**Flatbed transfer cart for heavy tooling**

**Who and why**
- Press shops and mould makers move dies between crane bays that no single crane serves.
- They need a low, trackless, battery-driven cart. A crane loads it, and one operator walks beside it with a radio remote.

**Load and deck**
- Payload 5 t, its centre within 300 mm of the deck's middle.
- The deck bears 5 t on a 400 mm square anywhere, in case a load is set down wrongly.
- Flat, replaceable, non-marking area of at least 1.8 m square.
- Deck at most 500 mm above the floor.

**Movement**
- Travels lengthways, sideways and diagonally, and turns round within a 3.6 m circle.
- Passes a 2.7 m door either way round.
- At least 18 m/min loaded; climbs and holds on a 3 % ramp taken straight.
- 48 V, with 4.5 kW of motor power in all.
- Two hours of loaded driving per charge.

**Floor and surroundings**
- Indoor concrete, dusty, sometimes damp.
- Any wheel may stand 10 mm off the plane of the others, with the load at its worst place.
- At least 40 mm of clearance when loaded on level floor; running gear covered to within 90 mm of the floor.

**Fits with**
- The customers' separate 48 V, 50 A lead-acid chargers. Gas ventilation to EN 62485-3.
- Crane lifting of the empty cart at four points; mass at most 3 t.

**Safety and service**
- Stops by hand from both ends, the control panel and the remote.
- Worn tyres are replaced with gearing and steering left in place.

**Making it**
- 60 a year, to order.
- The maker is a steel fabricator with a machine shop. Special tooling stops at drill jigs and simple moulds, and a small crew assembles under one overhead crane.

The designer's answer:

## What load and floor ask

I allow 2,500 kg for the cart, so 7,500 kg or 73.6 kN stands on the floor: 18.4 kN at each of four wheel stations. A load 300 mm off centre adds 5,000 × 9.81 × 0.3 = 14.7 kN m. A 3 % ramp pulls back with 2.2 kN. The hardest start is sideways, with the casters lying wrong: an estimated 3.3 kN at each of two driven wheels.

## Going every way on 4.5 kW

| Choice | Option | Outcome |
|---|---|---|
| Wheels | Fixed pair, driven differentially | Cannot travel sideways |
| | Four steered drives | Twice the modules to fit under a low deck, sharing the same 4.5 kW |
| | **Two steered drives on one diagonal, two casters on the other** | Every direction, with two modules |
| Suspension | Rigid frame | A 10 mm hollow can unload a driven wheel |
| | One free rocker, other end fixed | The fixed end takes the whole side moment; its lightest wheel keeps about 6 kN, which grips with 2.3 kN on damp concrete (friction 0.37): too little |
| | **Sprung rocker at each end** | Both ends share the moment; the lightest drive wheel keeps about 14 kN, or 5.2 kN of damp grip |
| Drive motor | Upright over the wheel | 300 + 165 = 465 mm before any steering or deck |
| | **Along the axle, reducer in the hub** | Fits |

The stations stand 835 mm lengthways and 650 mm sideways from the middle. Twin caster wheels roll round each other instead of scrubbing.

## Stacking wheel, steering and deck in 450 mm

The wheel is 300 mm. Above it come the mounting plate (308 to 330 mm), slewing ring (to 370), suspension plate (to 397), cable tray and deck underside (435). A 350 mm wheel would put the deck at 500, with no slack. A much smaller one has no room for its tread: the core round the 200 mm bearing already needs a 230 mm rim bore.

## Drive and steering

- **Drive:** 4.8 N m × 140 × 0.85 = 571 N m, or 3.8 kN at the tread against 3.3 needed. The peak of 1,140 N m is within the reducer's 1,300. Two taper roller bearings carry the wheel, so the gears see only torque.
- **Speed:** 3,000 / 140 = 21.4 rpm, or 20.2 m/min.
- **Brake:** 8 N m × 140 = 1,120 N m a wheel, spring-applied.
- **Steering:** turning a wheel on the spot under 29 kN takes about 0.6 × 29,000 × 0.037 = 640 N m, with 37 mm as the mean radius of the contact patch. The motor gives 2.4 × 100 × 5 × 0.85 = 1,020. At the 1,600 N m peak the pinion pushes its shaft with 9.5 kN, of the 10 allowed.
- **Range:** ±100°. Sideways travel needs 90° and turning on the spot 52°.

## Rockers that share the load

Each rocker turns on a 50 mm pin midway between its drive and its caster. Four disc-spring stacks of 4.85 kN/mm stand 182.5 mm from the pin: 4 × 4.85 × 182.5² gives 646 kN m a radian. The off-centre load then leans the deck 0.65 to 0.7°.

The drive-side stacks are pressed 1.8 mm further. This moves 2 × 1.8 × 4.85 × 182.5 / 1,300 = 2.45 kN from each caster to its drive wheel. On level floor, with the load anywhere allowed, a drive wheel bears about 14 to 29 kN.

A 29 kN wheel bends the two 25 mm rocker webs with at most 18.9 kN m, or about 105 MPa at the pin's bore.

## A frame that opens from above

Beams are 180 mm deep box sections with 8 mm walls. A central payload bends the middle with 24.5 × (0.835 − 0.1) = 18 kN m. If the two cross beams took it all, the one pierced for vent pipes would see about 62 MPa.

Hatches lie over the modules, the battery and the electrical box. Over the modules there is height only for flat 20 mm ribs, so those hatches are S355. Three 5 mm laminate sheets form the loading area, inside a screwed stainless border.

## Battery, cables and stops

Twenty-four 2 V, 200 Ah cells hold 9.6 kWh. Five pipes of 44 mm bore carry their gas out at the far side: 76 cm², where the standard asks 67 for 2 A at the end of charge.

Since limit switches end steering at ±100°, I use no slip rings. Three cables rise through the slewing ring and lie in a tray like a clock spring, then end in one plug per module. Fixed cables go on through glands into the box.

All stops, and the charging socket's pilot contacts, lie in a two-channel loop that ends on a safety relay. It removes drive torque, drops the contactor and applies the brakes.

Motors, reducers, slewing rings, bearings, brakes, springs, connectors and controls are bought.

## How sixty a year are made

| Pieces | Material | Process and what it asks |
|---|---|---|
| Beams, posts, rim | S235 | Sawn and welded; holes that must match covers are tapped after welding |
| Deck plates, hatches | S235; drive hatches S355 | Laser-cut flat, ribs welded on |
| Hangers, rockers, side plates | S355 | Plasma-cut; seats machined, rocker webs bored in line after welding |
| Skirts, box, trays | S235; loop trays stainless 304 | Laser-cut and folded |
| Band, border | Stainless 304 | Laser-cut, edges broken |
| Inlay | Phenolic laminate | Routed |
| Wheel cores, rims, axles | C45, S355 | Turned; bearing seats ground |
| Treads | Polyurethane | Moulded on rim or core; simple moulds |
| Pinions | 16MnCr5 | Hobbed, case-hardened |
| Cable drums | PA12 | Printed; 120 a year justify no mould |
| Cable grips, pole mat, gasket | EPDM | Cut from sheet |

## Putting it together and changing a tyre

The frame is welded and painted. Rockers go in from below with slack springs, are pinned, then preloaded. Casters are bolted on, and complete drive modules are lowered through their hatches. Box, control panel and looms follow, the battery goes in by crane, then skirts and deck.

For a new tyre, the leads that hang in front of the wheel are freed, the brake, stub axle and brake plate come off from outside, and eight screws free the rim. Reducer, large bearing and slewing ring stay in place. Spigots put the plate back on the same axis.

## Check against the brief

| Target | Verdict |
|---|---|
| 5 t, centre within 300 mm | To be tested: frame, rocker webs and drive torques hold by calculation under a still load, but fatigue at the welds, slewing rings, wheel bearings and casters are still to be checked. Nothing on the cart senses a misplaced load: slots cut through the border, 210 mm either side of each middle, show where the crane hook has to hang, which keeps the centre within 210 × √2 = 297 mm. A load set down outside them must be lifted again before driving |
| 5 t on 400 mm square | Missed: in the corner over a caster that trails inward, the load stands 385 mm outside the wheels' line and tips the cart, with 5,000 × 0.385 = 1,925 kg m against 2,500 × 0.61 = 1,525. The wheel stations must move outward sideways, by more than (1,925 − 1,525) / 7,500 = 0.053 m; how far has to be worked out, together with the longer rockers. The cable trays then reach under the drive hatches' outer ribs, so the deck must rise about 20 mm: 14 by which a tray would run into a rib at the rocker's stop, and 5 of sag. Still to be tested: an estimated 230 MPa in a drive hatch and 280 at a rib's end, against at least 345 yield; the wheels under a load in the corner are still to be worked out. The hatch sags an estimated 4.8 mm, of the 7 free at the rocker's stop |
| 1.8 m non-marking area | Met: 1,998 mm square, with two 2 mm seams and a 35 mm finger hole near one end |
| Deck 500 mm | Met: 450, about 464 at the high edge when leaning, and 484 once the deck is raised for the moved wheel stations |
| All directions, 3.6 m circle | Directions met; circle to be tested with the pressure-sensitive edges named below: 3.26 m without them |
| 2.7 m door | To be tested with the same edges: without them 2,380 × 2,325 mm over sensors, socket cap and isolator knob |
| 18 m/min | Met: 20.2 |
| 3 % ramp | Met: 2.2 kN plus rolling drag, against 7.6 kN rated; a start with the casters lying wrong takes 2.2 + 6.6 = 8.8, against 15.2 at peak; the brakes hold 2 × 1,120 / 0.15 = 14.9 kN |
| 48 V, 4.5 kW | Met: 2 × (1.5 + 0.75) kW |
| Two hours | To be tested: 80 % of 9.6 kWh is 7.7 kWh; the sideways-start force held throughout takes 6.6 kN × 0.337 m/s / 0.7 = 3.2 kW, which gives 2.4 h |
| 10 mm uneven floor | Met: about 13 mm with the deck leaning, 45 with a central load |
| 40 mm clearance | Met on new tyres: 44 at the low skirt; they must be replaced before they lose 4 mm |
| Covered to 90 mm | Met: 85 at most, at the control panel's lower edge when that side is high |
| Gas | Not shown yet: 76 cm² is enough for 2.2 A at the end of charge, as 28 × 0.05 × 24 × 2 A = 67. The buyer must say what the chargers give then; more current needs more pipes. Sparks must stay 0.5 m away. In the middle of the far side the charging socket would be only 0.23 m below the pipes, so it sits at the end of that side, beside the caster: √(0.73² + 0.23²) = 0.76 m from the nearest pipe's middle, or 0.71 m between their edges |
| 48 V charger | To be asked of the buyer: the keyed 50 A socket fits once each charger has the matching plug, but the cells are sealed, and the charging curve must suit them; if it doesn't, the chargers' setting or the cells must change |
| 3 t | To be tested: 2,500 kg is an estimate |
| Four-point lift | To be tested: if two lugs carry all, 12.3 kN / (40 × 15) = 20 MPa beside the eye |
| Stops | Provided at all four places; to be tested |
| Dust and damp | To be tested: sealed box, glands and gasket |
| Tyre change | Met: the rim slides 70 + 147 = 217 mm to pass the sun shaft, and has 347 before the edge beam; with the cart jacked up by more than 45, it leaves below that beam. Caster wheels come off once their axle is drawn |

Some risks stay open. An off-centre load taken over a ramp at a slant can bring a rocker to its stop, and an empty cart may lift a caster there. The brief asks only for ramps taken straight, so the operating instructions must forbid slanted runs. Obstacle sensors look only lengthways, so the operator must watch sideways travel. That is not enough beside 7.5 t: pressure-sensitive edges on all four sides must open the stop loop. Their depth has to be worked out from the stopping distance, and takes room in the 3.6 m circle, which leaves about 170 mm a side if they are rounded at the corners, and at the door, which leaves 200 less the play to drive through.

## Tipping and crushing still to be designed out

The model that follows doesn't yet have the changes to wheel stations, rockers, deck and sides. All four hold up its release.

design.py (build123d, millimetres) builds the pieces and their assembly, and ends with product, the parts list, where each made piece names the folder of its shop programs. Its other words: bodies: what moves as one, the first standing still; joins: how the copies of a body hold; joints: a tree, each at 0 in the pose drawn; stops: copies that meet at the end of a range; couples: gears, screws, belts and cables; rolls: how it runs on the floor; springs: their two ends; cables: drawn only; order: each copy with the way it comes from, and how far; show: about six seconds of the product at work; along: threaded on before the wire is fixed; carries: the load of its use; yearly: how many are made in a year; spec: the ratings, loads, sizes and flows of such a product; drives: what moves each axis; tools: tool points with their payload. Part 1 of 6:

FILE: design.py
"""Trackless battery transfer cart, 5 t: two steered drive modules on one diagonal and two swivel casters on the other; the pair at each end share a sprung rocker."""
import math

from build123d import *


# ---------------------------------------------------------------- body
LENGTH = 2300  # the deck is square
DECK_Z = 450
CLEARANCE = 60
SKIN = 2.5  # band and skirts
EDGE_BREAK = 0.3  # ground on the cut edges that a hand meets
BAND_H, BAND_SEAM = 130, 135
STITCH, STITCHES = (40, 3), range(-985, 1000, 270)  # notches in the band's lower edge, in which its stitch welds lie
SKIRT_TOP = 260
RIM_W, BORDER_W, RIM_GAP = 50, 100, 2  # the gap takes up what the welded frame strays
COVER_T = 5  # border and inlay
SEAM_Y, SEAM_GAP = 70, 2
FINGER_HOLE, FINGER_AT = 35, (-915, 175)
HALF = LENGTH / 2
FACE = HALF - SKIN  # outer face of the frame
RECESS = FACE - RIM_W
INLAY = HALF - RIM_W - BORDER_W
BORDER_IN, BORDER_OUT = INLAY + 0.25, RECESS - RIM_GAP
BORDER_LINE = (BORDER_IN + BORDER_OUT) / 2
CRANE_LIMIT, CRANE_MARK = 210, (6, 50)  # slots in the border: the crane hook hangs between their outer edges, so that a load's centre is within 300 of the deck's middle
MARK_LINE = CRANE_LIMIT - CRANE_MARK[0] / 2
BORDER_SCREWS = [(s * x, t * y) for s in (-1, 1) for t in (-1, 1) for x, y in [(150, BORDER_LINE), (600, BORDER_LINE), (BORDER_LINE, BORDER_LINE), (BORDER_LINE, 850), (BORDER_LINE, 280), (BORDER_LINE, 35)]]

# ---------------------------------------------------------------- frame
STATION_X, STATION_Y = 835, 650  # the four wheel stations
DECK_T, HATCH_GAP, HOOK_HOLE, FINGER_ROOM = 10, 2, 30, 55
HATCH_RIB_T, HATCH_RIB_H, HATCH_RIB_X, SNIPE = 30, 40, (-210, -70, 70, 210), (60, 10)  # 5 t on 400 square gives 150 MPa in the battery hatch, and 90 in a box hatch
DECK_RIB_W, DECK_RIB_T, RIB_PLAY = 110, 20, 5  # flat ribs over the wheel stations
DRIVE_RIB_Y, CASTER_RIB_Y = (-357, 225), (-140, 140)  # from a station; the same load gives 230 MPa in a drive hatch, which is S355, and 105 in a deck plate
BEAM_H, EDGE_W, BEAM_W, BEAM_WALL, BEAM_R = 180, 80, 100, 8, 10  # box sections
VENT_D, VENT_X, CLIP_X = 6, 100, 225  # lets the air out of a beam while it is welded shut; in the bay beams it is tapped for a cable clip
MAIN_X = 410  # main beams, lifting lugs and their pockets
CROSS_Y = 440  # cross beams round the battery, with 32 of room for a shackle behind its ears
BEAM_TOP = DECK_Z - COVER_T - DECK_T
BEAM_BOTTOM = BEAM_TOP - BEAM_H
BEAM_Z = BEAM_TOP - BEAM_H / 2
INNER = FACE - EDGE_W
WELL = MAIN_X - BEAM_W / 2  # half width of the middle bays
BAY_HALF = INNER - STATION_Y
BAY_Y = STATION_Y - BAY_HALF - BEAM_W / 2
BAY_OUT, BAY_IN = INNER - STATION_X, STATION_X - MAIN_X - BEAM_W / 2  # from a station to the end beam and to the main beam
PIPE_D, PIPE_WALL, PIPE_Z, PIPE_X = 50, 3, 398, range(-280, 281, 140)  # lead the cells' hydrogen out at the far side: 76 cm2, where EN 62485-3 asks 67
PIPE_BORE, PIPE_Y = PIPE_D - 2 * PIPE_WALL, (CROSS_Y - BEAM_W / 2 - 1, FACE)
CHARGE_SADDLES, TRUNK_SADDLES = (-200, 200, 590, 800), (-200, 0)  # carry the charging cables under the left main beam, and the right module's under the right one
LUG_T, LUG_R, LUG_EYE, LUG_DROP, LUG_TAIL, LUG_Y = 15, 40, 40, 42, 90, 1102
POST_W, POST_T, POST_FOOT, CORNER_W, CORNER_R, CORNER_TAP = 80, 8, 66, 40, 3, 12  # skirt posts
POST_L = BEAM_BOTTOM - POST_FOOT
POST_Z = POST_FOOT + POST_L / 2
POST_HOLE = POST_W / 2
SILL_H, SILL_T = 20, 6
LEAD_TRAY_Z, LEAD_TRAY_DEPTH = (POST_FOOT, 120), 240  # behind the control recess
LEDGE_W, LEDGE_H, LEDGE_L, LEDGE_Z = 25, 30, 70, 300  # carry the battery tray and the electrical box
LEDGE_X = WELL - LEDGE_W / 2

# ---------------------------------------------------------------- skirts
SKIRT_ROWS = (POST_FOOT + 12, BEAM_BOTTOM - 12)
SKIRT_LIP, SKIRT_RETURN, LIP_END, RETURN_PLAY = 16, 13, 1132, 2  # folded edges; the returns stand clear of the corner posts
SKIRT_COLUMNS = (232, 625, FACE - CORNER_W / 2)
END_COLUMNS = (250, SKIRT_COLUMNS[2])
POCKET_W, POCKET_H, POCKET_R = 160, 105, 25
LINER_HALF, LINER_DEPTH, LINER_Z = 110, 160, 125  # a black box behind each pocket keeps hands from the running gear
WHEEL_SIGN_Z, SIGN_LINE, SIGN_HUB, SIGN_TYRE, SIGN_RIM = 160, 3, 26, (36, 48), 62  # the wheel that is cut out in front of each station
SIGN_HALF, SIGN_TOP, SIGN_LEG, SIGN_BLOCK = 75, 43, 24, (38, 15)
NAME_W, NAME_H, NAME_T, NAME_AT, NAME_RIVET = 125, 68, 1, (-1045, 210), 3.2
NAME_HOLES = [(s * (NAME_W / 2 - 6), t * (NAME_H / 2 - 6)) for s in (-1, 1) for t in (-1, 1)]
END_STOP_Z, END_SENSOR_Z, SENSOR_D = 215, 145, 18
SOCKET_D, SOCKET_X, SOCKET_Z = 40, 1010, 170  # charging socket on the far side, beside the caster: sparks must stay 500 from the vent pipes

# ---------------------------------------------------------------- control recess
BEZEL_HALF, BEZEL_Z = 217, (71, 273)
WINDOW_HALF, WINDOW_Z = 197, (86, 252)
HOOD_T, HOOD_SILL, HOOD_LEAN, SCREEN_Z = 2, 16, 20, 162
PANEL_POST_X = 200
BEZEL_X, BEZEL_ROWS, BEZEL_TOP_SCREW = 208, (POST_FOOT + 15, BEAM_BOTTOM - 15), 267
BEZEL_SCREWS = [(-BEZEL_X, BEZEL_ROWS[0]), (BEZEL_X, BEZEL_ROWS[0]), (0, BEZEL_TOP_SCREW)]
SCREEN_SIZE, SCREEN_CUTOUT, SCREEN_GLASS, SCREEN_DEPTH = (200, 144), (192, 138), (154, 86), 30
BUTTON_D, BUTTON_HOLE, GAUGE_D = 22, 22.3, 44  # IEC 60947-5-1 hole of 22.3
CONTROL_X = 152
GAUGE_AT, ISOLATOR_AT = (-CONTROL_X, 38), (-CONTROL_X, -14)
BUZZER_AT, KEY_AT, STOP_AT = (CONTROL_X, 40), (CONTROL_X, 0), (CONTROL_X, -42)
LEGEND_SIZE, LEGEND_AT = (34, 13), [(120, 22), (120, -19), (120, -60), (-122, -62)]
STOP_TRAVEL = 5
REMOTE_AT, REMOTE_TURN, REMOTE_SIZE = (888, -938), -30, (140, 58, 40)
HOOD_ROOF = HOOD_SILL + (WINDOW_Z[1] - WINDOW_Z[0]) * math.tan(math.radians(HOOD_LEAN))

# ---------------------------------------------------------------- drive wheel; sizes along the axle count from the wheel's middle toward the motor
WHEEL_D, WHEEL_W, TREAD_T, TREAD_EDGE = 300, 140, 20, 5
AXLE_Z = WHEEL_D / 2
RIM_BORE, RIM_FLANGE, RIM_CIRCLE, RIM_TAP = 230, (170, 18), 100, 22  # the tread is on a rim that unbolts from the core
BIG_BEARING, BIG_AT = (130, 200, 45, 45, 34), 8  # 32026: bore, outside, width, inner ring, outer ring
SMALL_BEARING, SMALL_AT = (80, 140, 28.25, 26, 22), -27  # 30216
SUN_BEARING = (20, 42, 12)  # 6004
SEAT_PRESS, JOURNAL_PRESS, SUN_PRESS, PILOT_PLAY = 0.04, 0.03, 0.012, 0.1  # ground seats: P6 round outer rings, n5 in the big inner rings, m5 in the 6004
STUB_PLAY = 0.02  # g6: the small bearing's inner ring stands still and slides, so the stub axle draws out by hand
FORK_PLAY = 0.02  # of the reducer's pilot, the stub axle's neck and the top blocks' spigots in the side plates: all four together skew the wheel's bearings by 3 minutes
SHIM_T = 1  # a pack behind the small bearing, picked to leave the wheel 0.05 of end play
WEB, WEB_BORE, WEB_CIRCLE = (-24, -2), 50, 45
WEB_SLOT = (12, 10.1)  # radial slots for the two dowels of the reducer's carrier, which take up what their places stray
SPACER_D, STUB_D, SEAL_W = 160, 100, 12  # the lip seals run on these
FORK_IN, FORK_T, FORK_R, FORK_HALF = 75, 25, 95, 138  # side plates
FORK_OUT = FORK_IN + FORK_T
FORK_SCREW_X, FORK_DOWEL_X = 48, 70
DOWEL_SLOT, DOWEL_PILOT = (10, 8.02, 14), 7  # length, width and depth of the second dowel's slot, which takes up what their distance strays; the pilot hole vents it
BLOCK_W, BLOCK_H, BLOCK_TIE_Y, TIE_D, TIE_X, TIE_EDGE = 35, 34, 25, 35, 180, 25  # top blocks and tie bar, each 11 or more clear of the tread
BLOCK_SPIGOT, BLOCK_SEAT = (24, 5), 6
BLOCK_X = FORK_HALF - BLOCK_W / 2
REDUCER_FLANGE, REDUCER_PILOT, REDUCER_CIRCLE, REDUCER_RATIO = (180, 18), 132, 80, 140
MOTOR_FRAME, MOTOR_SPIGOT, MOTOR_CIRCLE, MOTOR_SHAFT, MOTOR_L = 130, 110, 72.5, 22, 165  # 130 frame servo flange
MOTOR_AT = FORK_OUT + REDUCER_FLANGE[1]
TERMINALS_AT, MOTOR_GLAND_H = 85, 10  # from a motor's flange to its terminal box: the cables then swing clear of the end beam
DRIVE_GLANDS, STEER_GLANDS = ((0, 22), (-25, 12)), ((12, 17), (-12, 12))  # place and size of the power cable's gland, and of the encoder lead's
STUB_FLANGE, STUB_CIRCLE, STUB_BORE, COVER_PILOT = (170, 12), 73, 44, (116, 4)
BRAKE_D, BRAKE_L, BRAKE_CIRCLE, BRAKE_BORE, RELEASE_CIRCLE = 103, 49.8, 45, 19, 36  # 8 N m spring-applied brake
BRAKE_AT = FORK_OUT + STUB_FLANGE[1] + COVER_PILOT[1]
COVER_WALL, COVER_FLANGE, COVER_L, COVER_END, COVER_GLAND, ORING_CORD = 4, 6, 70, 8, (30, 0), 2.5

# ---------------------------------------------------------------- steering
MOUNT_Z, MOUNT_T, MOUNT_SPIGOT, MOUNT_R, TONGUE_R, TONGUE_ANGLE = 308, 22, 5, 150, 255, 50  # mounting plate
MOUNT_TOP = MOUNT_Z + MOUNT_T
CHANNEL_W, CHANNEL_DEPTH, CHANNEL_POCKET, CHANNEL_R = 28, 15, (60, 120), 9  # the cables pass under the slewing ring in this; its floor keeps them off the tread
MODULE, RING_TEETH, PINION_TEETH, BACKLASH, ROOT_FILLET = 4, 90, 18, 0.2, (1.5, 2.2)
PINION_X = MODULE * (RING_TEETH + PINION_TEETH) / 2
RING_H, RING_STEP, RING_BORE, RING_RACE, INNER_CIRCLE, OUTER_CIRCLE = 35, 5, 150, 260, 97.5, 155  # slewing ring
RING_Z = MOUNT_TOP + RING_STEP
STEER_RANGE, STEER_RATIO = 100, 100
STEER_PILOT, STEER_CIRCLE, STEER_SHAFT, STEER_GEAR_D, STEER_GEAR_L = 80, 50, 32, 118, 130
STEER_FRAME, STEER_SPIGOT, STEER_MOTOR_CIRCLE, STEER_MOTOR_SHAFT, STEER_MOTOR_L = 80, 70, 45, 19, 125  # 80 frame servo flange
PINION_Z, PINION_HUB, PINION_FACE, PINION_RECESS, PINION_KEY = MOUNT_TOP - 12, (56, 16), 32, (44, 10), (10, 8, 36)
PINION_SEAT = PINION_HUB[1] + PINION_FACE - PINION_RECESS[1]
END_PLATE, KEY_DEPTH = (40, 4), 5
ENCODER_ANGLE, ENCODER_D, ENCODER_PILOT, ENCODER_CIRCLE, ENCODER_SHAFT = 36, 58, 36, 24, 10  # 58 mm clamping flange
ENCODER_GEAR_Z, ENCODER_HUB, ENCODER_FACE, ENCODER_SCREW_Z = MOUNT_TOP - 8, (26, 18), 12, 12
LIMIT_R, LIMIT_ANGLE, LIMIT_D, HARD_STOP_ANGLE, VANE_W, VANE_T = 162, 20, 12, 158, 26, 3
JUNCTION_SIZE, JUNCTION_HOLE, JUNCTION_PITCH, JUNCTION_R, JUNCTION_ANGLE = (70, 70, 40), 42, 24, 212, -35
SADDLE, SADDLE_T, SADDLE_HOLE = (46, 20, 16), 1.5, 32  # cable saddles
TRUNK_LANES, CHARGE_LANES = ((-16, 9), (-3, 9), (12, 14)), ((-14, 9), (0, 9), (14, 9))  # place and size of the cables in a saddle: signal, steering, drive; plus, pilot, minus
GRIP_BITE, GRIP_PROUD = 1, 0.5  # a comb's slots are so much smaller than their cables, and the comb so much higher than its saddle
# Between the saddle that turns and the upper one, 810, 880 and 970 of the three cables lie flat in a fenced tray like a clock spring.
# Steering winds them round the drum or lets them out: they don't twist, and none bends to less than 7.5 diameters (the drive cable to R105).
TURNING_SADDLE_R, TURNING_SADDLE_ANGLE, UPPER_SADDLE_AT = 70, 45, (195, 0)
DRUM_D, DRUM_T, DRUM_DISH, DRUM_GAP = 224, 4, (200, 4), 2
DRUM_R, DRUM_OFFSET, DRUM_WALL, DRUM_ARC = 75, 27, 3, (57, 330)
DRUM_WINDOW = [(-8, -38), (50, -38), (82, 18), (58, 44), (34, 20), (-8, -16)]
DRUM_POST, DRUM_POST_R, DRUM_POST_ANGLES, INSERT = 16, 62, (150, 220, 310), (6, 8)
LOOP_TRAY_T, LOOP_TRAY_X, LOOP_TRAY_Y, FENCE_H, FENCE_ENDS = 1, (-220, 240), (-290, 180), 14, (120, -20)
LOOP_LIP, LOOP_TRAY_SCREWS = (253, 15, 10), [(-195, 150), (150, 160)]  # x, start and depth of the lip

# ---------------------------------------------------------------- suspension
# At each end a drive module and a caster are bolted to a rocker that pivots midway between them. Four preloaded stacks of disc springs hold
# it to the frame with 650 kN m a radian, so both ends share the moment of a load that is off centre, and the wheels follow 45 of twist in the floor.
# The stacks on the drive's side are set 1.8 tighter, which moves 2.4 kN from each caster to its drive wheel.
# The rated 5 t has its centre within 300 of the deck's middle: each drive wheel then bears 14 to 29 kN, and the deck leans 0.7 degrees at most.
ROCK = 1  # degrees each way
CARRIER_Z, CARRIER_T, CARRIER_X, CARRIER_Y, CARRIER_R = RING_Z + RING_H, 27, (-220, 250), (-215, 405), (120, 20)  # suspension plate
CARRIER_SPIGOT, CARRIER_BORE = 3, DRUM_D + 2 * DRUM_GAP
CARRIER_TOP = CARRIER_Z + CARRIER_T
LOOP_Z = CARRIER_TOP + LOOP_TRAY_T
DRUM_Z = LOOP_Z - DRUM_DISH[1]
PAD_T, PAD_EDGE, PAD_SWEEP, PAD_HALF = 25, 250, 265, 220  # the pad that carries it
PAD_Z = CARRIER_Z - PAD_T
PAD_SCREWS = [(s * x, y) for s in (-1, 1) for x, y in ((100, 275), (190, 275), (190, 380))]
COUPLER, COUPLER_TONGUE, COUPLER_GLAND, COUPLER_PITCH = (94, 60, 47), (78, 22, 27), (24, 20), 30  # each half of a module's connector, size 16B
COUPLER_AT, COUPLER_HOLES, BRACKET_X, BRACKET_T = (308, 295), [(-54, 0), (54, 0)], (200, 369), 8  # the socket's middle, beside the suspension plate
PIVOT_Z, PIN_D, PIN_PLAY, END_PLAY = 165, 50, 0.2, 0.5
CHEEK_IN, CHEEK_T, CHEEK_LOW, CHEEK_TOP, RISER_W, ARM_H = 130, 25, 90, BEAM_BOTTOM - 10, 137, 110  # the rocker's two webs
RISER_Y = STATION_Y - CARRIER_Y[1]
ROCKER_BUSH, BUSH_FLANGE, SPOT_FACE = 60, (75, 5), (80, 2)
ROCKER_SHIM = (62, 3)  # a pack at each bush, picked to leave the end play whatever the hangers stray
ROCKER_TIE_Y, ROCKER_TIE_Z, ROCKER_TIE_T, ROCKER_PAD = (100, 330), 150, 25, (340, 330)
DISC, DISC_FREE, DISC_COUNT, SPRING_X = (100, 51, 6), 8.2, 6, 66  # DIN 2093 A 100; a stack gives 4.85 kN a mm, and may be pressed 9.9
SPRING_FREE, PRELOADS = DISC_COUNT * DISC_FREE, (5.5, 3.7)  # on the drive's side and on the caster's; the rocker's travel adds or takes 3.2
SPRING_FITTED = [SPRING_FREE - preload for preload in PRELOADS]
SPRING_SEAT, SEAT_HOLE, SEAT_WASHER, SEAT_RECESS = (244, 110, 15), 54, (102, 3), (102.4, 2)
SEAT_Z = BEAM_BOTTOM - SPRING_SEAT[2]
SPRING_TOP = SEAT_Z + SEAT_RECESS[1] - SEAT_WASHER[1]
GUIDE_D, GUIDE_L, GUIDE_FLANGE, GUIDE_POCKET = 50.2, 52, (104, 14), (20.5, 5)
PRELOAD_SCREW_L, STOP_SCREW_L, SCREW_TIP, HEX_HEAD, LOCK_NUT_H = 60, 110, 18.8, (30, 12.5), 10  # M20
STOP_Z = SEAT_Z - (BAY_Y + SCREW_TIP / 2) * math.tan(math.radians(ROCK))
HANGER_T, HANGER_R, HANGER_WAY, HANGER_WAY_Z = 25, 55, 44, 330
BUSH_AT = CHEEK_IN + CHEEK_T - SPOT_FACE[1]
HANGER_IN = BUSH_AT + BUSH_FLANGE[1] + END_PLAY + ROCKER_SHIM[1]
PIN_HALF = HANGER_IN + HANGER_T
KEEPER, KEEPER_HOLE, PIN_HOLE, PIN_TAP = (120, 40, 8), 45, 13, 20

# ---------------------------------------------------------------- casters
CASTER_D, CASTER_W, TRAIL = 240, 80, 80  # twin wheels roll round each other, so that the drives can swing a loaded caster
CASTER_BEARING, CASTER_GAP, CASTER_SPACER_D = (40, 80, 28), 6, 52
WHEEL_SPACER_L = CASTER_W - 2 * CASTER_BEARING[2]
LEG_T, LEG_R, LEG_HALF = 20, 45, 52
LEG_FACED, LEG_FACED_TO, AXLE_SHIM = 2, 32, (50, 1)  # both sides of a leg's end are faced after welding; a pack of shims at each takes up what is left
TWIN_Y, STACK_HALF = (CASTER_W + CASTER_GAP) / 2, CASTER_W + 1.5 * CASTER_GAP
LEG_IN = STACK_HALF + AXLE_SHIM[1] - LEG_FACED
AXLE_HEAD, AXLE_THREAD, AXLE_NUT = (56, 10), 35, (52, 8)  # KM7 lock nut, M35 x 1.5
HEAD_Z, HEAD_D, HEAD_H = 258, 250, 64  # swivel head
KING_BEARING, KING_AT = (50, 90, 21.75, 20, 17), 284  # 30210
THRUST, THRUST_Z = (120, 155, 25), 300  # 51124
DUST_WASHER = (88, 1)  # shuts the taper bearing from below
FELT, NIPPLE_AT = (156, 170, 4.5), (54, 0)  # a felt ring shuts the thrust bearing; grease goes in between the two bearings
KING_FLANGE, KING_PILOT, KING_CIRCLE, KING_THREAD, KING_NUT = (170, 15), (50, 10), 45, 45, (65, 10)  # KM9 lock nut, M45 x 1.5
CASTER_PLATE, CASTER_BOLTS = (210, 300, 25), [(s * 80, t * 125) for s in (-1, 1) for t in (-1, 1)]
CASTER_PLATE_Z = THRUST_Z + THRUST[2] + KING_FLANGE[1]
CASTER_PAD_Z, CASTER_PAD_T = CASTER_PLATE_Z + CASTER_PLATE[2], 30

# ---------------------------------------------------------------- battery and electrical box
CELL_SIZE, CELL_GRID, CELL_GAP, POLE_H = (106, 171, 300), (6, 4), 1, 8  # 2 V 200 Ah
CELL_X, CELL_Y = CELL_SIZE[0] + CELL_GAP, CELL_SIZE[1] + CELL_GAP
POLE_Y = (CELL_Y - CELL_X) / 2  # so that one length of link joins cells both ways
LINK_W, LINK_T = 25, 3
TRAY_T, TRAY_END_T, TRAY_IN, TRAY_HALF, TRAY_LEDGES = 4, 10, 325, 348, (-250, 250)
EAR_X, EAR_Z, EAR_R, EAR_EYE, EAR_ROOT = 290, 400, 25, 25, 150  # the battery is lifted by these once its plug is drawn; nothing crosses above it
PACKER, PACKER_Z = (500, 4.5, 100), 230  # foam of 6, squeezed between cells and tray
POLE_BOLT_H, MAT_T, MAT_NOTCH = 8.1, 3, (140, 72)  # an insulating mat lies on the pole bolts
FLANGE_X = WELL - 4
POLE_Z = CLEARANCE + TRAY_T + CELL_SIZE[2] + POLE_H
CONNECTOR, CONNECTOR_Z, CONNECTOR_HOLES, PLUG_TONGUE, PLUG_L, PLUG_LANE = (55, 25, 90), 230, (40, 58), (47, 17, 20), 45, 13  # battery connector on the near cross beam
BOX_T, BOX_Z, BOX_HALF, BOX_Y, BOX_LEDGES = 4, 130, 315, (-900, -510), (-560, -705, -850)
BOX_FLOOR, BOX_MIDDLE = BOX_Z + BOX_T, sum(BOX_Y) / 2
BOX_RIM_T, BOX_OPENING, LID_SIZE, LID_T, LID_EDGE = 5, (622, 370), (676, 418), 3, 8
GASKET_T, GASKET_SQUEEZE = 3, 0.5
LID_Z = LEDGE_Z + BOX_RIM_T + GASKET_T - GASKET_SQUEEZE
LID_SCREWS = [((LID_SIZE[0] - 2 * LID_EDGE) * (i / 5 - 0.5), BOX_MIDDLE + (LID_SIZE[1] - 2 * LID_EDGE) * (j / 3 - 0.5)) for i in range(6) for j in range(4) if i in (0, 5) or j in (0, 3)]
# Units in the box: middles, and screw holes from there
DRIVERS, DRIVER_SIZE, DRIVER_HOLES, DRIVER_PITCH = [(-220, -670), (220, -670)], (150, 190, 60), [(s * 65, t * 103) for s in (-1, 1) for t in (-1, 1)], 45
HEADER_Y, TERMINAL_PLUG, TERMINAL_TONGUE = 35, (36, 24, 32), (32, 14, 12)  # a module's cables come through their glands bare, and are wired to plugs on top of the driver
STUD_Y = 36
FUSE_AT, FUSE_HOLES = (-30, -620), [(0, -58), (0, 58)]
STUD_AT, STUD_HOLES = (30, -620), [(0, -58), (0, 58)]
SMALL_FUSE_AT = (-85, 190)  # x and z in the front wall: it is changed with the load on the deck, once the control recess is drawn out on its looped leads
CONTACTOR_AT, CONTACTOR_HOLES = (-70, -745), [(-45, 0), (45, 0)]
CONVERTER_AT, CONVERTER_HOLES = (-100, -630), [(0, -72), (0, 72)]
SAFETY_AT, SAFETY_HOLES = (100, -640), [(0, -62), (0, 62)]
PLC_AT, PLC_HOLES = (228, -835), [(-68, 0), (68, 0)]
RECEIVER_AT, RECEIVER_HOLES = (-232, -835), [(-62, 0), (62, 0)]
AERIAL_AT, AERIAL_D, AERIAL_TOP = (-135, -865), 12, 12  # hangs under the box, where the gap below the skirt lets the radio in
DRAIN_AT = (60, -745)
BOARD_AT, BOARD_SIZE, BOARD_HOLES, BOARD_LIFT = (40, -832), (150, 90, 1.6), [(s * 70, t * 40) for s in (-1, 1) for t in (-1, 1)], 8
# The relay board's plugs: a rear row for supply and loads, a front row for the stop loop, and the safety relay's between them
LOOP_PLUGS = ("radio", "left stop", "charger", "key", "stop", "right stop")
PLUGS = {"supply": (-52, 35), "coil": (-33, 35), "brake 1": (-12, 35), "brake 2": (9, 35), "controller": (38, 35), "safety": (0, -20), **{name: (20 * k - 50, -35) for k, name in enumerate(LOOP_PLUGS)}}
GLAND_D, FRONT_Z, LOW_Z, TRUNK_Z, REAR_Z, END_GLAND_X, CHARGE_GLANDS = 25, 260, 170, 215, 230, 290, (-75, -22, 30)  # all cables come in through the walls
FRONT_GLANDS = [(x, FRONT_Z) for x in (-175, -125, -60, 150)]
REAR_GLANDS = [*[(x + n * DRIVER_PITCH, TRUNK_Z) for x, _ in DRIVERS for n in (-1, 0, 1)], *[(x, LOW_Z) for x in (-END_GLAND_X, FUSE_AT[0], STUD_AT[0], END_GLAND_X)], *[(x, REAR_Z) for x in CHARGE_GLANDS]]
FOOT_T = 4
UNIT_SCREWS = [(x + u, y + v) for (x, y), spots in [*((d, DRIVER_HOLES) for d in DRIVERS), (FUSE_AT, FUSE_HOLES), (SAFETY_AT, SAFETY_HOLES), (STUD_AT, STUD_HOLES), (CONTACTOR_AT, CONTACTOR_HOLES), (CONVERTER_AT, CONVERTER_HOLES), (PLC_AT, PLC_HOLES), (RECEIVER_AT, RECEIVER_HOLES)] for u, v in spots]
STANDOFFS, STANDOFF_D = [(BOARD_AT[0] + u, BOARD_AT[1] + v) for u, v in BOARD_HOLES], 4.2

# ---------------------------------------------------------------- screws; class 8.8, and set with medium thread locker on the running gear
PITCH = {3: 0.5, 4: 0.7, 5: 0.8, 6: 1, 8: 1.25, 10: 1.5, 12: 1.75, 16: 2, 20: 2.5}
CORE = {3: 2.5, 4: 3.3, 5: 4.2, 6: 5, 8: 6.8, 10: 8.5, 12: 10.2, 16: 14, 20: 17.5}
CLEAR = {3: 3.4, 4: 4.5, 5: 5.5, 6: 6.6, 8: 9, 10: 11, 12: 13.5, 16: 17.5, 20: 22}
CAP_HEAD = {3: (5.5, 2.5), 4: (7, 3), 5: (8.5, 4), 6: (10, 5), 8: (13, 6), 10: (16, 8), 12: (18, 10), 16: (24, 14)}  # head, key
COUNTERBORE = {4: (8, 3), 6: (11, 6.5), 10: (18, 11), 12: (20, 13), 16: (26, 17)}
SUNK_HEAD = 11.2  # ISO 10642 M5
UP, DOWN = (Align.CENTER, Align.CENTER, Align.MIN), (Align.CENTER, Align.CENTER, Align.MAX)


def polar(r, angle, about=(0, 0)):
    return about[0] + r * math.cos(math.radians(angle)), about[1] + r * math.sin(math.radians(angle))


def circle_of(r, count, start=0, about=(0, 0)):
    return [polar(r, start + 360 * k / count, about) for k in range(count)]


WEB_SCREWS, WEB_DOWELS = [polar(WEB_CIRCLE, a) for a in (36, 72, 108, 144, 216, 252, 288, 324)], circle_of(WEB_CIRCLE, 2)
RIM_SCREWS, RELEASE_SCREWS = circle_of(RIM_CIRCLE, 8), circle_of(RELEASE_CIRCLE, 2, 45)
REDUCER_SCREWS, MOTOR_SCREWS = circle_of(REDUCER_CIRCLE, 8, 22.5), circle_of(MOTOR_CIRCLE, 4, 45)
STUB_SCREWS, COVER_SCREWS, BRAKE_SCREWS = circle_of(STUB_CIRCLE, 6), circle_of(STUB_CIRCLE, 6, 30), circle_of(BRAKE_CIRCLE, 3, 90)
INNER_SCREWS, OUTER_SCREWS = circle_of(INNER_CIRCLE, 12, 15), circle_of(OUTER_CIRCLE, 12, 15)
BLOCK_TIES = [(s * BLOCK_X, t * BLOCK_TIE_Y) for s in (-1, 1) for t in (-1, 1)]
# Only the motor plate is dowelled and screwed from above; the brake plate comes off the top blocks' spigots from outside, for a new tread.
FORK_SCREWS = [(s * FORK_SCREW_X, FORK_IN + FORK_T / 2) for s in (-1, 1)]
FORK_DOWELS = [(s * FORK_DOWEL_X, FORK_IN + FORK_T / 2) for s in (-1, 1)]
PINION_AT, ENCODER_AT, JUNCTION_AT = (PINION_X, 0), polar(PINION_X, ENCODER_ANGLE), polar(JUNCTION_R, JUNCTION_ANGLE)
STEER_SCREWS, ENCODER_SCREWS = circle_of(STEER_CIRCLE, 4, 45, PINION_AT), circle_of(ENCODER_CIRCLE, 3, ENCODER_ANGLE, ENCODER_AT)
JUNCTION_SCREWS = circle_of(JUNCTION_HOLE, 2, JUNCTION_ANGLE + 90, JUNCTION_AT)
LIMITS, HARD_STOPS = [polar(LIMIT_R, s * LIMIT_ANGLE) for s in (-1, 1)], [polar(LIMIT_R, s * HARD_STOP_ANGLE) for s in (-1, 1)]
TURNING_SADDLE_AT, DRUM_SCREWS = polar(TURNING_SADDLE_R, TURNING_SADDLE_ANGLE), [polar(DRUM_POST_R, a) for a in DRUM_POST_ANGLES]
SADDLES, DRUM_INSERTS = circle_of(SADDLE_HOLE, 2, 0, UPPER_SADDLE_AT), circle_of(SADDLE_HOLE, 2, TURNING_SADDLE_ANGLE, TURNING_SADDLE_AT)
COUPLER_SCREWS, TIE_SCREWS = [(COUPLER_AT[0] + x, COUPLER_AT[1] + y) for x, y in COUPLER_HOLES], [(n * SPRING_X, BAY_Y) for n in (-1, 0, 1)]
BEAM_SADDLE_HOLES = [(x, s * SADDLE_HOLE) for x in sorted({*CHARGE_SADDLES, *[-y for y in TRUNK_SADDLES]}) for s in (-1, 1)]
KEEPER_SCREWS, PIN_SCREWS, KING_SCREWS = circle_of(KEEPER_HOLE, 2), circle_of(PIN_HOLE, 2), circle_of(KING_CIRCLE, 4, 45)


# ================================================================ features
def boss(d, low, high, at=((0, 0),), mode=Mode.ADD):
    """Upright round bosses between two heights."""
    with Locations(*[(x, y, low) for x, y in at]):
        Cylinder(d / 2, high - low, align=UP, mode=mode)


def bore(d, low, high, at=((0, 0),)):
    boss(d, low, high, at, Mode.SUBTRACT)


def block(w, h, low, high, at=((0, 0),), mode=Mode.ADD):
    with Locations(*[(x, y, low) for x, y in at]):
        Box(w, h, high - low, align=UP, mode=mode)


def counterbored(m, top, at):
    bore(CLEAR[m], top - 100, top, at)
    bore(COUNTERBORE[m][0], top - COUNTERBORE[m][1], top, at)


def lead_in(d, z, size, at=((0, 0),), side=1):
    """A chamfer at the mouth of a hole in a face that looks up (1) or down (-1)."""
    with Locations(*[Pos(x, y, z) * Rot(0 if side > 0 else 180, 0, 0) for x, y in at]):
        Cone(d / 2, d / 2 + size, size, align=DOWN, mode=Mode.SUBTRACT)


def blind(d, depth, core, drilled):
    """A tapped or reamed hole down from the present places; the drill of size core goes deeper and leaves its point."""
    Cylinder(d / 2, depth, align=DOWN, mode=Mode.SUBTRACT)
    Cylinder(core / 2, drilled, align=DOWN, mode=Mode.SUBTRACT)
    with Locations((0, 0, -drilled)):
        Cone(0, core / 2, 0.3 * core, align=DOWN, mode=Mode.SUBTRACT)


def tapped(m, depth):
    blind(m, depth, CORE[m], depth + 3 * PITCH[m])


def half_section(*corners):
    """The section of a turned piece from corners (diameter, z); a third number chamfers that corner."""
    flat, points = [Vector(c[0] / 2, c[1]) for c in corners], []
    for k, corner in enumerate(corners):
        beside = (flat[k - 1], flat[(k + 1) % len(flat)])
        points += [flat[k] + (p - flat[k]).normalized() * corner[2] for p in beside] if len(corner) > 2 else [flat[k]]
    with BuildSketch(Plane.XZ) as section:
        Polygon(*points, align=None)
    return section.sketch


def turned(*corners):
    revolve(half_section(*corners), Axis.Z)


def folded(line, t, plane):
    """The section of a sheet that lies on the left of a line, with bends of one thickness inside."""
    line = [Vector(p) for p in line]
    ways = [(b - a).normalized() for a, b in zip(line, line[1:])]
    lefts = [Vector(-w.Y, w.X) for w in ways]
    other = [line[0] + lefts[0] * t, *(p + (a + b) * (t / (1 + a.dot(b))) for p, a, b in zip(line[1:], lefts, lefts[1:])), line[-1] + lefts[-1] * t]
    with BuildSketch(plane) as section:
        Polygon(*line, *reversed(other), align=None)
        for k, (a, b) in enumerate(zip(ways, ways[1:]), 1):
            inside, outside = (other[k], line[k]) if a.cross(b).Z > 0 else (line[k], other[k])
            fillet(section.vertices().sort_by_distance(inside)[0], t)
            fillet(section.vertices().sort_by_distance(outside)[0], 2 * t)
    return section.sketch


def teeth(count, plane, first=0):
    """Involute teeth of 20 degrees, one of them at the angle first."""
    pitch = MODULE * count / 2
    base, tip, root = pitch * math.cos(math.radians(20)), pitch + MODULE, pitch - 1.25 * MODULE
    involute = lambda r: math.tan(math.acos(base / r)) - math.acos(base / r)
    half = lambda r: math.degrees((math.pi * MODULE / 2 - BACKLASH) / (2 * pitch) + involute(pitch) - involute(max(r, base)))
    foot, spread = root + ROOT_FILLET[1], math.degrees(ROOT_FILLET[0] / root)
    start = max(base, foot)
    arc = lambda *spots: Edge.make_three_point_arc(*[polar(*spot) for spot in spots])
    step, edges = 360 / count, []
    for a in [first + step * k for k in range(count)]:
        for side in (-1, 1):
            edges += [arc(*[(r, a + side * half(r)) for r in (start, (start + tip) / 2, tip)])]
            edges += [Edge.make_line(polar(foot, a + side * half(foot)), polar(base, a + side * half(base)))] if foot < base else []
            edges += [arc((foot, a + side * half(foot)), (root + 0.3 * ROOT_FILLET[1], a + side * (half(foot) + 0.3 * spread)), (root, a + side * (half(foot) + spread)))]
        edges += [arc((tip, a - half(tip)), (tip, a), (tip, a + half(tip))), Edge.make_line(polar(root, a + half(foot) + spread), polar(root, a + step - half(foot) - spread))]
    return plane * Face(Wire(edges))


def sector(r0, r1, a0, a1):
    with BuildSketch() as shape:
        with BuildLine():
            for r in (r0, r1):
                ThreePointArc(polar(r, a0), polar(r, (a0 + a1) / 2), polar(r, a1))
            for a in (a0, a1):
                Line(polar(r0, a), polar(r1, a))
        make_face()
    return shape.sketch


def box_section(w, h, wall, r, plane):
    with BuildSketch(plane) as section:
        RectangleRounded(w, h, r)
        RectangleRounded(w - 2 * wall, h - 2 * wall, r - wall, mode=Mode.SUBTRACT)
    return section.sketch


def mitre(half):
    """Cuts both ends of a bar along x to 45 degrees; half is measured on its axis, and the long side lies at -y."""
    for s in (-1, 1):
        split(bisect_by=Plane((s * half, 0, 0), z_dir=(-s, -1, 0)))


def cross_holes(d, depth, y, spots):
    """Holes along +y from the face at y, at spots (x, z)."""
    with Locations(*[Pos(x, y, z) * Rot(-90, 0, 0) for x, z in spots]):
        Cylinder(d / 2, depth, align=UP, mode=Mode.SUBTRACT)


# ================================================================ frame; what a cover, tray or box is screwed to is tapped after welding, spotted through it
def make_edge_beam():
    with BuildPart() as beam:
        extrude(box_section(EDGE_W, BEAM_H, BEAM_WALL, BEAM_R, Plane.YZ), FACE + 1, both=True)
        mitre(FACE - EDGE_W / 2)
    return beam.part


def make_panel_beam():
    with BuildPart() as beam:
        add(make_edge_beam())
        cross_holes(5, BEAM_WALL + 1, -EDGE_W / 2, [(0, BEZEL_TOP_SCREW - BEAM_Z)])
    return beam.part


PIPE_HOLES = [(x, PIPE_Z - BEAM_Z) for x in PIPE_X]
CONNECTOR_SCREWS = [(0, CONNECTOR_Z + z) for z in CONNECTOR_HOLES]


def make_vent_beam():
    with BuildPart() as beam:
        add(make_edge_beam())
        cross_holes(PIPE_D, EDGE_W, -EDGE_W / 2, PIPE_HOLES)
    return beam.part


def inner_beam(length, vent):
    extrude(box_section(BEAM_W, BEAM_H, BEAM_WALL, BEAM_R, Plane.YZ), length / 2, both=True)
    bore(VENT_D, -BEAM_H / 2, BEAM_WALL - BEAM_H / 2, [(vent, 0)])


def make_main_beam():
    with BuildPart() as beam:
        inner_beam(2 * INNER, VENT_X)
        bore(5, -BEAM_H / 2, BEAM_WALL - BEAM_H / 2, BEAM_SADDLE_HOLES)
    return beam.part


def make_cross_beam():
    """It shuts the battery's gas off from the electrical bay."""
    with BuildPart() as beam:
        inner_beam(2 * WELL, 0)
        cross_holes(6, BEAM_WALL, BEAM_W / 2 - BEAM_WALL, [(x, z - BEAM_Z) for x, z in CONNECTOR_SCREWS])
    return beam.part


def make_vent_cross_beam():
    with BuildPart() as beam:
        inner_beam(2 * WELL, 0)
        cross_holes(PIPE_D, BEAM_W, -BEAM_W / 2, PIPE_HOLES)
    return beam.part


def make_bay_beam():
    with BuildPart() as beam:
        inner_beam(BAY_IN + BAY_OUT, CLIP_X)
    return beam.part


def make_vent_pipe():
    with BuildPart() as pipe:
        boss(PIPE_D, *PIPE_Y)
        bore(PIPE_BORE, *PIPE_Y)
    return pipe.part


def make_rim_bar():
    with BuildPart() as bar:
        Box(2 * FACE + 2, RIM_W, DECK_Z - BEAM_TOP)
        mitre(FACE - RIM_W / 2)
    return bar.part


def make_lifting_lug():
    with BuildPart() as lug:
        with BuildSketch():
            Polygon((-LUG_R, 0), (-LUG_R, -LUG_DROP), polar(LUG_R, -40, (0, -LUG_DROP)), (LUG_TAIL, -8), (LUG_TAIL, 0), align=None)
            with Locations((0, -LUG_DROP)):
                Circle(LUG_R)
                Circle(LUG_EYE / 2, mode=Mode.SUBTRACT)
        extrude(amount=LUG_T)
    return lug.part


def angle_post(holes):
    with BuildPart() as post:
        with BuildSketch():
            Polygon((0, 0), (POST_W, 0), (POST_W, POST_T), (POST_T, POST_T), (POST_T, POST_W), (0, POST_W), align=None)
        extrude(amount=POST_L / 2, both=True)
        for m, x, rows in holes:
            cross_holes(m, POST_T, 0, [(x, z - POST_Z) for z in rows])
    return post.part


SKIRT_POST_HOLES = [(6, POST_HOLE, SKIRT_ROWS)]
PANEL_POST_HOLES = [(6, PANEL_POST_X + POST_W - SKIRT_COLUMNS[0], SKIRT_ROWS), (5, PANEL_POST_X + POST_W - BEZEL_X, BEZEL_ROWS)]


def make_skirt_post():
    return angle_post(SKIRT_POST_HOLES)


def make_panel_post():
    return angle_post(PANEL_POST_HOLES)


def make_corner_post():
    with BuildPart() as post:
        with BuildSketch():
            RectangleRounded(CORNER_W, CORNER_W, CORNER_R)
        extrude(amount=POST_L / 2, both=True)
        with Locations(*[Rot(0, 0, turn) * Pos(0, -CORNER_W / 2, z - POST_Z) * Rot(90, 0, 0) for turn in (0, -90) for z in SKIRT_ROWS]):
            tapped(6, CORNER_TAP)
    return post.part


def make_panel_sill():
    with BuildPart() as sill:
        Box(2 * PANEL_POST_X, SILL_T, SILL_H)
    return sill.part


def make_ledge():
    with BuildPart() as ledge:
        Box(LEDGE_W, LEDGE_L, LEDGE_H, align=DOWN)
        bore(8, -LEDGE_H, 0)
    return ledge.part


def make_rocker_hanger():
    """Drawn about the pin, y up. Both hangers are set on a mandrel with a distance tube while they are welded in."""
    half, low, high = BAY_Y - BEAM_W / 2, BEAM_BOTTOM - PIVOT_Z, BEAM_TOP - BEAM_R - PIVOT_Z
    with BuildPart() as hanger:
        with BuildSketch():
            with BuildLine():
                Polyline(polar(HANGER_R, -35), (half, low), (half, high), (-half, high), (-half, low), polar(HANGER_R, 215))
                ThreePointArc(polar(HANGER_R, 215), (0, -HANGER_R), polar(HANGER_R, -35))
            make_face()
        extrude(amount=HANGER_T)
        bore(PIN_D + PIN_PLAY, 0, HANGER_T)
        lead_in(PIN_D + PIN_PLAY, HANGER_T, 1)
        bore(HANGER_WAY, 0, HANGER_T, [(0, HANGER_WAY_Z - PIVOT_Z)])  # the end's leads pass over the rocker here
        bore(10, 0, HANGER_T, KEEPER_SCREWS)
    return hanger.part


# ================================================================ deck; plates and strips are drawn in the deck's own x and y
def within(span):
    x0, x1, y0, y1 = span
    return [(x, y) for x, y in BORDER_SCREWS if x0 < x < x1 and y0 < y < y1]


def slab(span, t):
    x0, x1, y0, y1 = span
    block(x1 - x0, y1 - y0, 0, t, [((x0 + x1) / 2, (y0 + y1) / 2)])


def deck_panel(span, hooks):
    with BuildPart() as panel:
        slab(span, DECK_T)
        if hooks:
            bore(HOOK_HOLE, 0, DECK_T, [((span[0] + span[1]) / 2, y) for y in (span[2] + 160, span[3] - 160)])
        if within(span):
            bore(5, 0, DECK_T, within(span))
    return panel.part


def shrunk(x0, x1, y0, y1, by):
    return x0 + by, x1 - by, y0 + by, y1 - by


DECK_PLATE = shrunk(-RECESS, -MAIN_X, -BAY_Y, RECESS, HATCH_GAP)
DRIVE_HATCH = shrunk(-RECESS, -MAIN_X, -RECESS, -BAY_Y, HATCH_GAP)
BOX_HATCH = shrunk(-MAIN_X, MAIN_X, -RECESS, -CROSS_Y, HATCH_GAP)
BATTERY_HATCH = shrunk(-MAIN_X, MAIN_X, -CROSS_Y, CROSS_Y, HATCH_GAP)
LONG_BORDER = (-BORDER_OUT, BORDER_OUT, -BORDER_OUT, -BORDER_IN)
SIDE_BORDER = (BORDER_IN, BORDER_OUT, SEAM_Y + SEAM_GAP / 2, INLAY - 0.25)
SHORT_BORDER = (*SIDE_BORDER[:2], -SEAM_Y + SEAM_GAP / 2, SEAM_Y - SEAM_GAP / 2)
NEAR_INLAY = shrunk(-INLAY, INLAY, -INLAY, -SEAM_Y, SEAM_GAP / 2)
MIDDLE_INLAY = shrunk(-INLAY, INLAY, -SEAM_Y, SEAM_Y, SEAM_GAP / 2)
FAR_INLAY = shrunk(-INLAY, INLAY, SEAM_Y, INLAY, SEAM_GAP / 2)


def make_deck_plate():
    with BuildPart() as plate:
        add(deck_panel(DECK_PLATE, False))
        bore(FINGER_ROOM, 0, DECK_T, [FINGER_AT])  # a finger hooks under the inlay here
    return plate.part


def make_drive_hatch():
    return deck_panel(DRIVE_HATCH, True)


def make_box_hatch():
    return deck_panel(BOX_HATCH, True)


def make_battery_hatch():
    return deck_panel(BATTERY_HATCH, True)


def sniped_rib(span):
    half = span / 2 - RIB_PLAY
    with BuildPart() as rib:
        with BuildSketch():
            Polygon((-half, 0), (-half, -SNIPE[1]), (SNIPE[0] - half, -HATCH_RIB_H), (half - SNIPE[0], -HATCH_RIB_H), (half, -SNIPE[1]), (half, 0), align=None)
        extrude(amount=HATCH_RIB_T)
    return rib.part


def make_hatch_rib():
    """The gas flows between the ribs to the vent pipes; the battery's leads pass under their sniped ends."""
    return sniped_rib(2 * CROSS_Y - BEAM_W)


BOX_BAY = (CROSS_Y + BEAM_W / 2, INNER)
DECK_RIB_L = BAY_IN + BAY_OUT - 2 * RIB_PLAY


def make_box_hatch_rib():
    return sniped_rib(BOX_BAY[1] - BOX_BAY[0])


def make_deck_rib():
    """Lies flat, so that the rocker heaves under it; on a drive hatch there is one each side of the cables' loop."""
    with BuildPart() as rib:
        Box(DECK_RIB_L, DECK_RIB_W, DECK_RIB_T)
    return rib.part


def border_strip(span):
    with BuildPart() as strip:
        slab(span, COVER_T)
        bore(CLEAR[5], 0, COVER_T, within(span))
        lead_in(CLEAR[5], COVER_T, (SUNK_HEAD - CLEAR[5]) / 2, within(span))
    return strip.part


def make_long_border():
    with BuildPart() as strip:
        add(border_strip(LONG_BORDER))
        block(*CRANE_MARK, 0, COVER_T, [(s * MARK_LINE, -BORDER_LINE) for s in (-1, 1)], Mode.SUBTRACT)
    return strip.part


def make_side_border():
    with BuildPart() as strip:
        add(border_strip(SIDE_BORDER))
        block(*CRANE_MARK[::-1], 0, COVER_T, [(BORDER_LINE, MARK_LINE)], Mode.SUBTRACT)
    return strip.part


def make_short_border():
    return border_strip(SHORT_BORDER)


def inlay_sheet(span):
    with BuildPart() as sheet:
        slab(span, COVER_T)
    return sheet.part


def make_near_inlay():
    return inlay_sheet(NEAR_INLAY)


def make_middle_inlay():
    return inlay_sheet(MIDDLE_INLAY)


def make_far_inlay():
    with BuildPart() as sheet:
        slab(FAR_INLAY, COVER_T)
        bore(FINGER_HOLE, 0, COVER_T, [FINGER_AT])  # this sheet is lifted out first
    return sheet.part


# ================================================================ sides; x runs along the side, y up from the floor, z outward from the frame
def make_band():
    with BuildPart() as band:
        slab((BAND_SEAM - HALF + 0.5, HALF, DECK_Z - BAND_H, DECK_Z), SKIN)
        with BuildSketch():
            with Locations(*[(x, DECK_Z - BAND_H) for x in STITCHES]):
                SlotOverall(STITCH[0], 2 * STITCH[1])
        extrude(amount=SKIN, mode=Mode.SUBTRACT)
    return band.part


def make_vent_band():
    with BuildPart() as band:
        add(make_band())
        bore(PIPE_BORE, 0, SKIN, [(x, PIPE_Z) for x in PIPE_X])
    return band.part


def make_band_end():
    with BuildPart() as band:
        slab((-FACE, BAND_SEAM - HALF - 0.5, DECK_Z - BAND_H, DECK_Z), SKIN)
    return band.part


def wheel_sign():
    with BuildSketch() as sign:
        Circle(SIGN_HUB / 2)
        with Locations((0, SIGN_TOP + SIGN_LINE / 2)):
            Rectangle(*SIGN_BLOCK, align=(Align.CENTER, Align.MAX))
        with BuildSketch(mode=Mode.PRIVATE) as right:
            add(sector(*SIGN_TYRE, -86, -2))
            add(sector(SIGN_RIM, SIGN_RIM + SIGN_LINE, -87, 8))
            start, low, x, y = SIGN_BLOCK[0] / 2 + 7, SIGN_TOP - SIGN_LEG, SIGN_HALF - SIGN_LINE, SIGN_TOP - SIGN_LINE
            Polygon((start, y), (x, y), (x, low + SIGN_LINE), (x - 5, low + SIGN_LINE), (x - 5, low), (SIGN_HALF, low), (SIGN_HALF, SIGN_TOP), (start, SIGN_TOP), align=None)
        add(right.sketch)
        add(right.sketch.mirror(Plane.YZ))
    return sign.sketch

SKIRT_LINE = [(SKIRT_TOP, SKIN), (CLEARANCE, SKIN), (CLEARANCE, SKIN - SKIRT_LIP)]
SKIRT_SPAN = (BEZEL_HALF + 1, HALF - SKIRT_RETURN - 1)


def make_right_skirt():
    with BuildPart() as skirt:
        extrude(folded(SKIRT_LINE, SKIN, Plane.YZ.offset(SKIRT_SPAN[0])), SKIRT_SPAN[1] - SKIRT_SPAN[0], dir=(1, 0, 0))
        with BuildSketch():
            with Locations((MAIN_X, SKIRT_TOP)):
                RectangleRounded(POCKET_W, 2 * POCKET_H, POCKET_R)
            with Locations((STATION_X, WHEEL_SIGN_Z)):
                add(wheel_sign())
        extrude(amount=SKIN, mode=Mode.SUBTRACT)
        bore(CLEAR[6], 0, SKIN, [(x, z) for x in SKIRT_COLUMNS for z in SKIRT_ROWS])
    return skirt.part


def make_socket_skirt():
    with BuildPart() as skirt:
        add(make_right_skirt())
        bore(SOCKET_D + 0.5, 0, SKIN, [(SOCKET_X, SOCKET_Z)])
    return skirt.part


def make_left_skirt():
    with BuildPart() as skirt:
        add(make_right_skirt())
        mirror(about=Plane.YZ, mode=Mode.REPLACE)
        bore(NAME_RIVET + 0.1, 0, SKIN, [(NAME_AT[0] + u, NAME_AT[1] + v) for u, v in NAME_HOLES])
    return skirt.part


END_HALF = HALF + RETURN_PLAY
END_LINE = [(END_HALF, SKIN - SKIRT_RETURN), (END_HALF, SKIN), (-END_HALF, SKIN), (-END_HALF, SKIN - SKIRT_RETURN)]
END_SCREWS = [(s * x, z) for s in (-1, 1) for x in END_COLUMNS for z in SKIRT_ROWS]


def make_end_skirt():
    with BuildPart() as skirt:
        extrude(folded(END_LINE, SKIN, Plane.XZ.offset(-POST_FOOT - 2)), SKIRT_TOP - POST_FOOT - 2, dir=(0, 1, 0))
        extrude(folded(SKIRT_LINE, SKIN, Plane.YZ), LIP_END, both=True)
        bore(CLEAR[6], 0, SKIN, END_SCREWS)
        bore(BUTTON_HOLE, 0, SKIN, [(0, END_STOP_Z)])
        bore(SENSOR_D + 0.4, 0, SKIN, [(0, END_SENSOR_Z)])
    return skirt.part


FAR_PANEL_SCREWS = [(s * BEZEL_X, z) for s in (-1, 1) for z in BEZEL_ROWS]


def make_far_panel():
    with BuildPart() as panel:
        extrude(folded(SKIRT_LINE, SKIN, Plane.YZ), BEZEL_HALF, both=True)
        bore(CLEAR[5], 0, SKIN, FAR_PANEL_SCREWS)
    return panel.part


def make_pocket_liner():
    """Its two walls and its floor are folded forward from the back."""
    walls = [(-LINER_HALF, -1), (-LINER_HALF, -LINER_DEPTH), (LINER_HALF, -LINER_DEPTH), (LINER_HALF, -1)]
    floor, start = [(LINER_Z, -1), (LINER_Z, -LINER_DEPTH), (BEAM_BOTTOM, -LINER_DEPTH)], LINER_Z + 2 * SKIN + 3
    with BuildPart() as liner:
        extrude(folded(walls, SKIN, Plane.XZ.offset(-start)), BEAM_BOTTOM - start, dir=(0, 1, 0))
        extrude(folded(floor, SKIN, Plane.YZ), LINER_HALF - 2 * SKIN - 3, both=True)
    return liner.part


def make_lead_tray():
    """Keeps the loops of the control recess's leads off the floor. Its walls are folded up, and its open corners drain it."""
    half, (low, high) = PANEL_POST_X + POST_W - POST_T, LEAD_TRAY_Z
    walls, back, relief = [(-half, high), (-half, low), (half, low), (half, high)], [(low, -POST_T), (low, -LEAD_TRAY_DEPTH), (high, -LEAD_TRAY_DEPTH)], 2 * SKIN + 3
    with BuildPart() as tray:
        extrude(folded(walls, SKIN, Plane.XY.offset(-POST_T - relief)), LEAD_TRAY_DEPTH - POST_T - 2 * relief, dir=(0, 0, -1))
        extrude(folded(back, SKIN, Plane.YZ), half - relief, both=True)
    return tray.part


def make_nameplate():
    with BuildPart() as plate:
        with BuildSketch():
            RectangleRounded(NAME_W, NAME_H, 2)
        extrude(amount=NAME_T)
        bore(NAME_RIVET + 0.1, 0, NAME_T, NAME_HOLES)
    return plate.part


def make_panel_bezel():
    with BuildPart() as bezel:
        with BuildSketch():
            with Locations((0, sum(BEZEL_Z) / 2)):
                RectangleRounded(2 * BEZEL_HALF, BEZEL_Z[1] - BEZEL_Z[0], 4)
            with Locations((0, sum(WINDOW_Z) / 2)):
                Rectangle(2 * WINDOW_HALF, WINDOW_Z[1] - WINDOW_Z[0], mode=Mode.SUBTRACT)
        extrude(amount=SKIN)
        bore(CLEAR[5], 0, SKIN, BEZEL_SCREWS)
    return bezel.part


HOOD_ENDS = [((z - SCREEN_Z) / math.cos(math.radians(HOOD_LEAN)), 0) for z in WINDOW_Z]
HOOD_LINE = [polar(HOOD_ROOF, 90 + HOOD_LEAN, HOOD_ENDS[1]), HOOD_ENDS[1], HOOD_ENDS[0], polar(HOOD_SILL, 90 + HOOD_LEAN, HOOD_ENDS[0])]


def make_panel_hood():
    """Roof, leaning face and sill of the recess, drawn about the middle of the screen."""
    with BuildPart() as hood:
        extrude(folded(HOOD_LINE, HOOD_T, Plane.YZ), WINDOW_HALF, both=True)
        block(*SCREEN_CUTOUT, -HOOD_T, 0, mode=Mode.SUBTRACT)
        bore(BUTTON_HOLE, -HOOD_T, 0, [ISOLATOR_AT, BUZZER_AT, KEY_AT, STOP_AT])
        bore(GAUGE_D + 0.5, -HOOD_T, 0, [GAUGE_AT])
    return hood.part


def make_panel_cheek():
    low, high = WINDOW_Z[0] - HOOD_T, WINDOW_Z[1] + HOOD_T
    with BuildPart() as cheek:
        with BuildSketch():
            Polygon((0, low), (HOOD_SILL + 6, low), (HOOD_ROOF + 7, high), (0, high), align=None)
        extrude(amount=HOOD_T)
    return cheek.part


# ================================================================ drive wheel and fork; z runs along the axle
RIM_SEAT = RIM_FLANGE[1] - WHEEL_W / 2


def make_wheel_core():
    half, outside, nose = WHEEL_W / 2, RIM_BORE - PILOT_PLAY, RIM_FLANGE[0] - 2
    big, small = BIG_BEARING[1] - SEAT_PRESS, SMALL_BEARING[1] - SEAT_PRESS
    with BuildPart() as core:
        turned((nose, -half, 1), (nose, RIM_SEAT), (outside, RIM_SEAT, 2), (outside, half), (big, half, 1), (big, BIG_AT), (BIG_BEARING[1] - 20, BIG_AT), (BIG_BEARING[1] - 20, WEB[1]), (WEB_BORE, WEB[1], 1),
               (WEB_BORE, WEB[0]), (SMALL_BEARING[1] - 14, WEB[0]), (SMALL_BEARING[1] - 14, SMALL_AT), (small, SMALL_AT), (small, -half, 1))
        bore(CLEAR[10], *WEB, WEB_SCREWS)
        bore(COUNTERBORE[10][0], WEB[0], WEB[0] + COUNTERBORE[10][1], WEB_SCREWS)
        with BuildSketch(Plane.XY.offset(WEB[0])):
            with Locations(*WEB_DOWELS):
                SlotOverall(*WEB_SLOT)  # the carrier's spigot centres the wheel; its dowels clock it, and back up the screws' grip
        extrude(amount=WEB[1] - WEB[0], mode=Mode.SUBTRACT)
        with Locations(*[Pos(x, y, RIM_SEAT) * Rot(180, 0, 0) for x, y in RIM_SCREWS]):
            tapped(10, RIM_TAP)
    return core.part
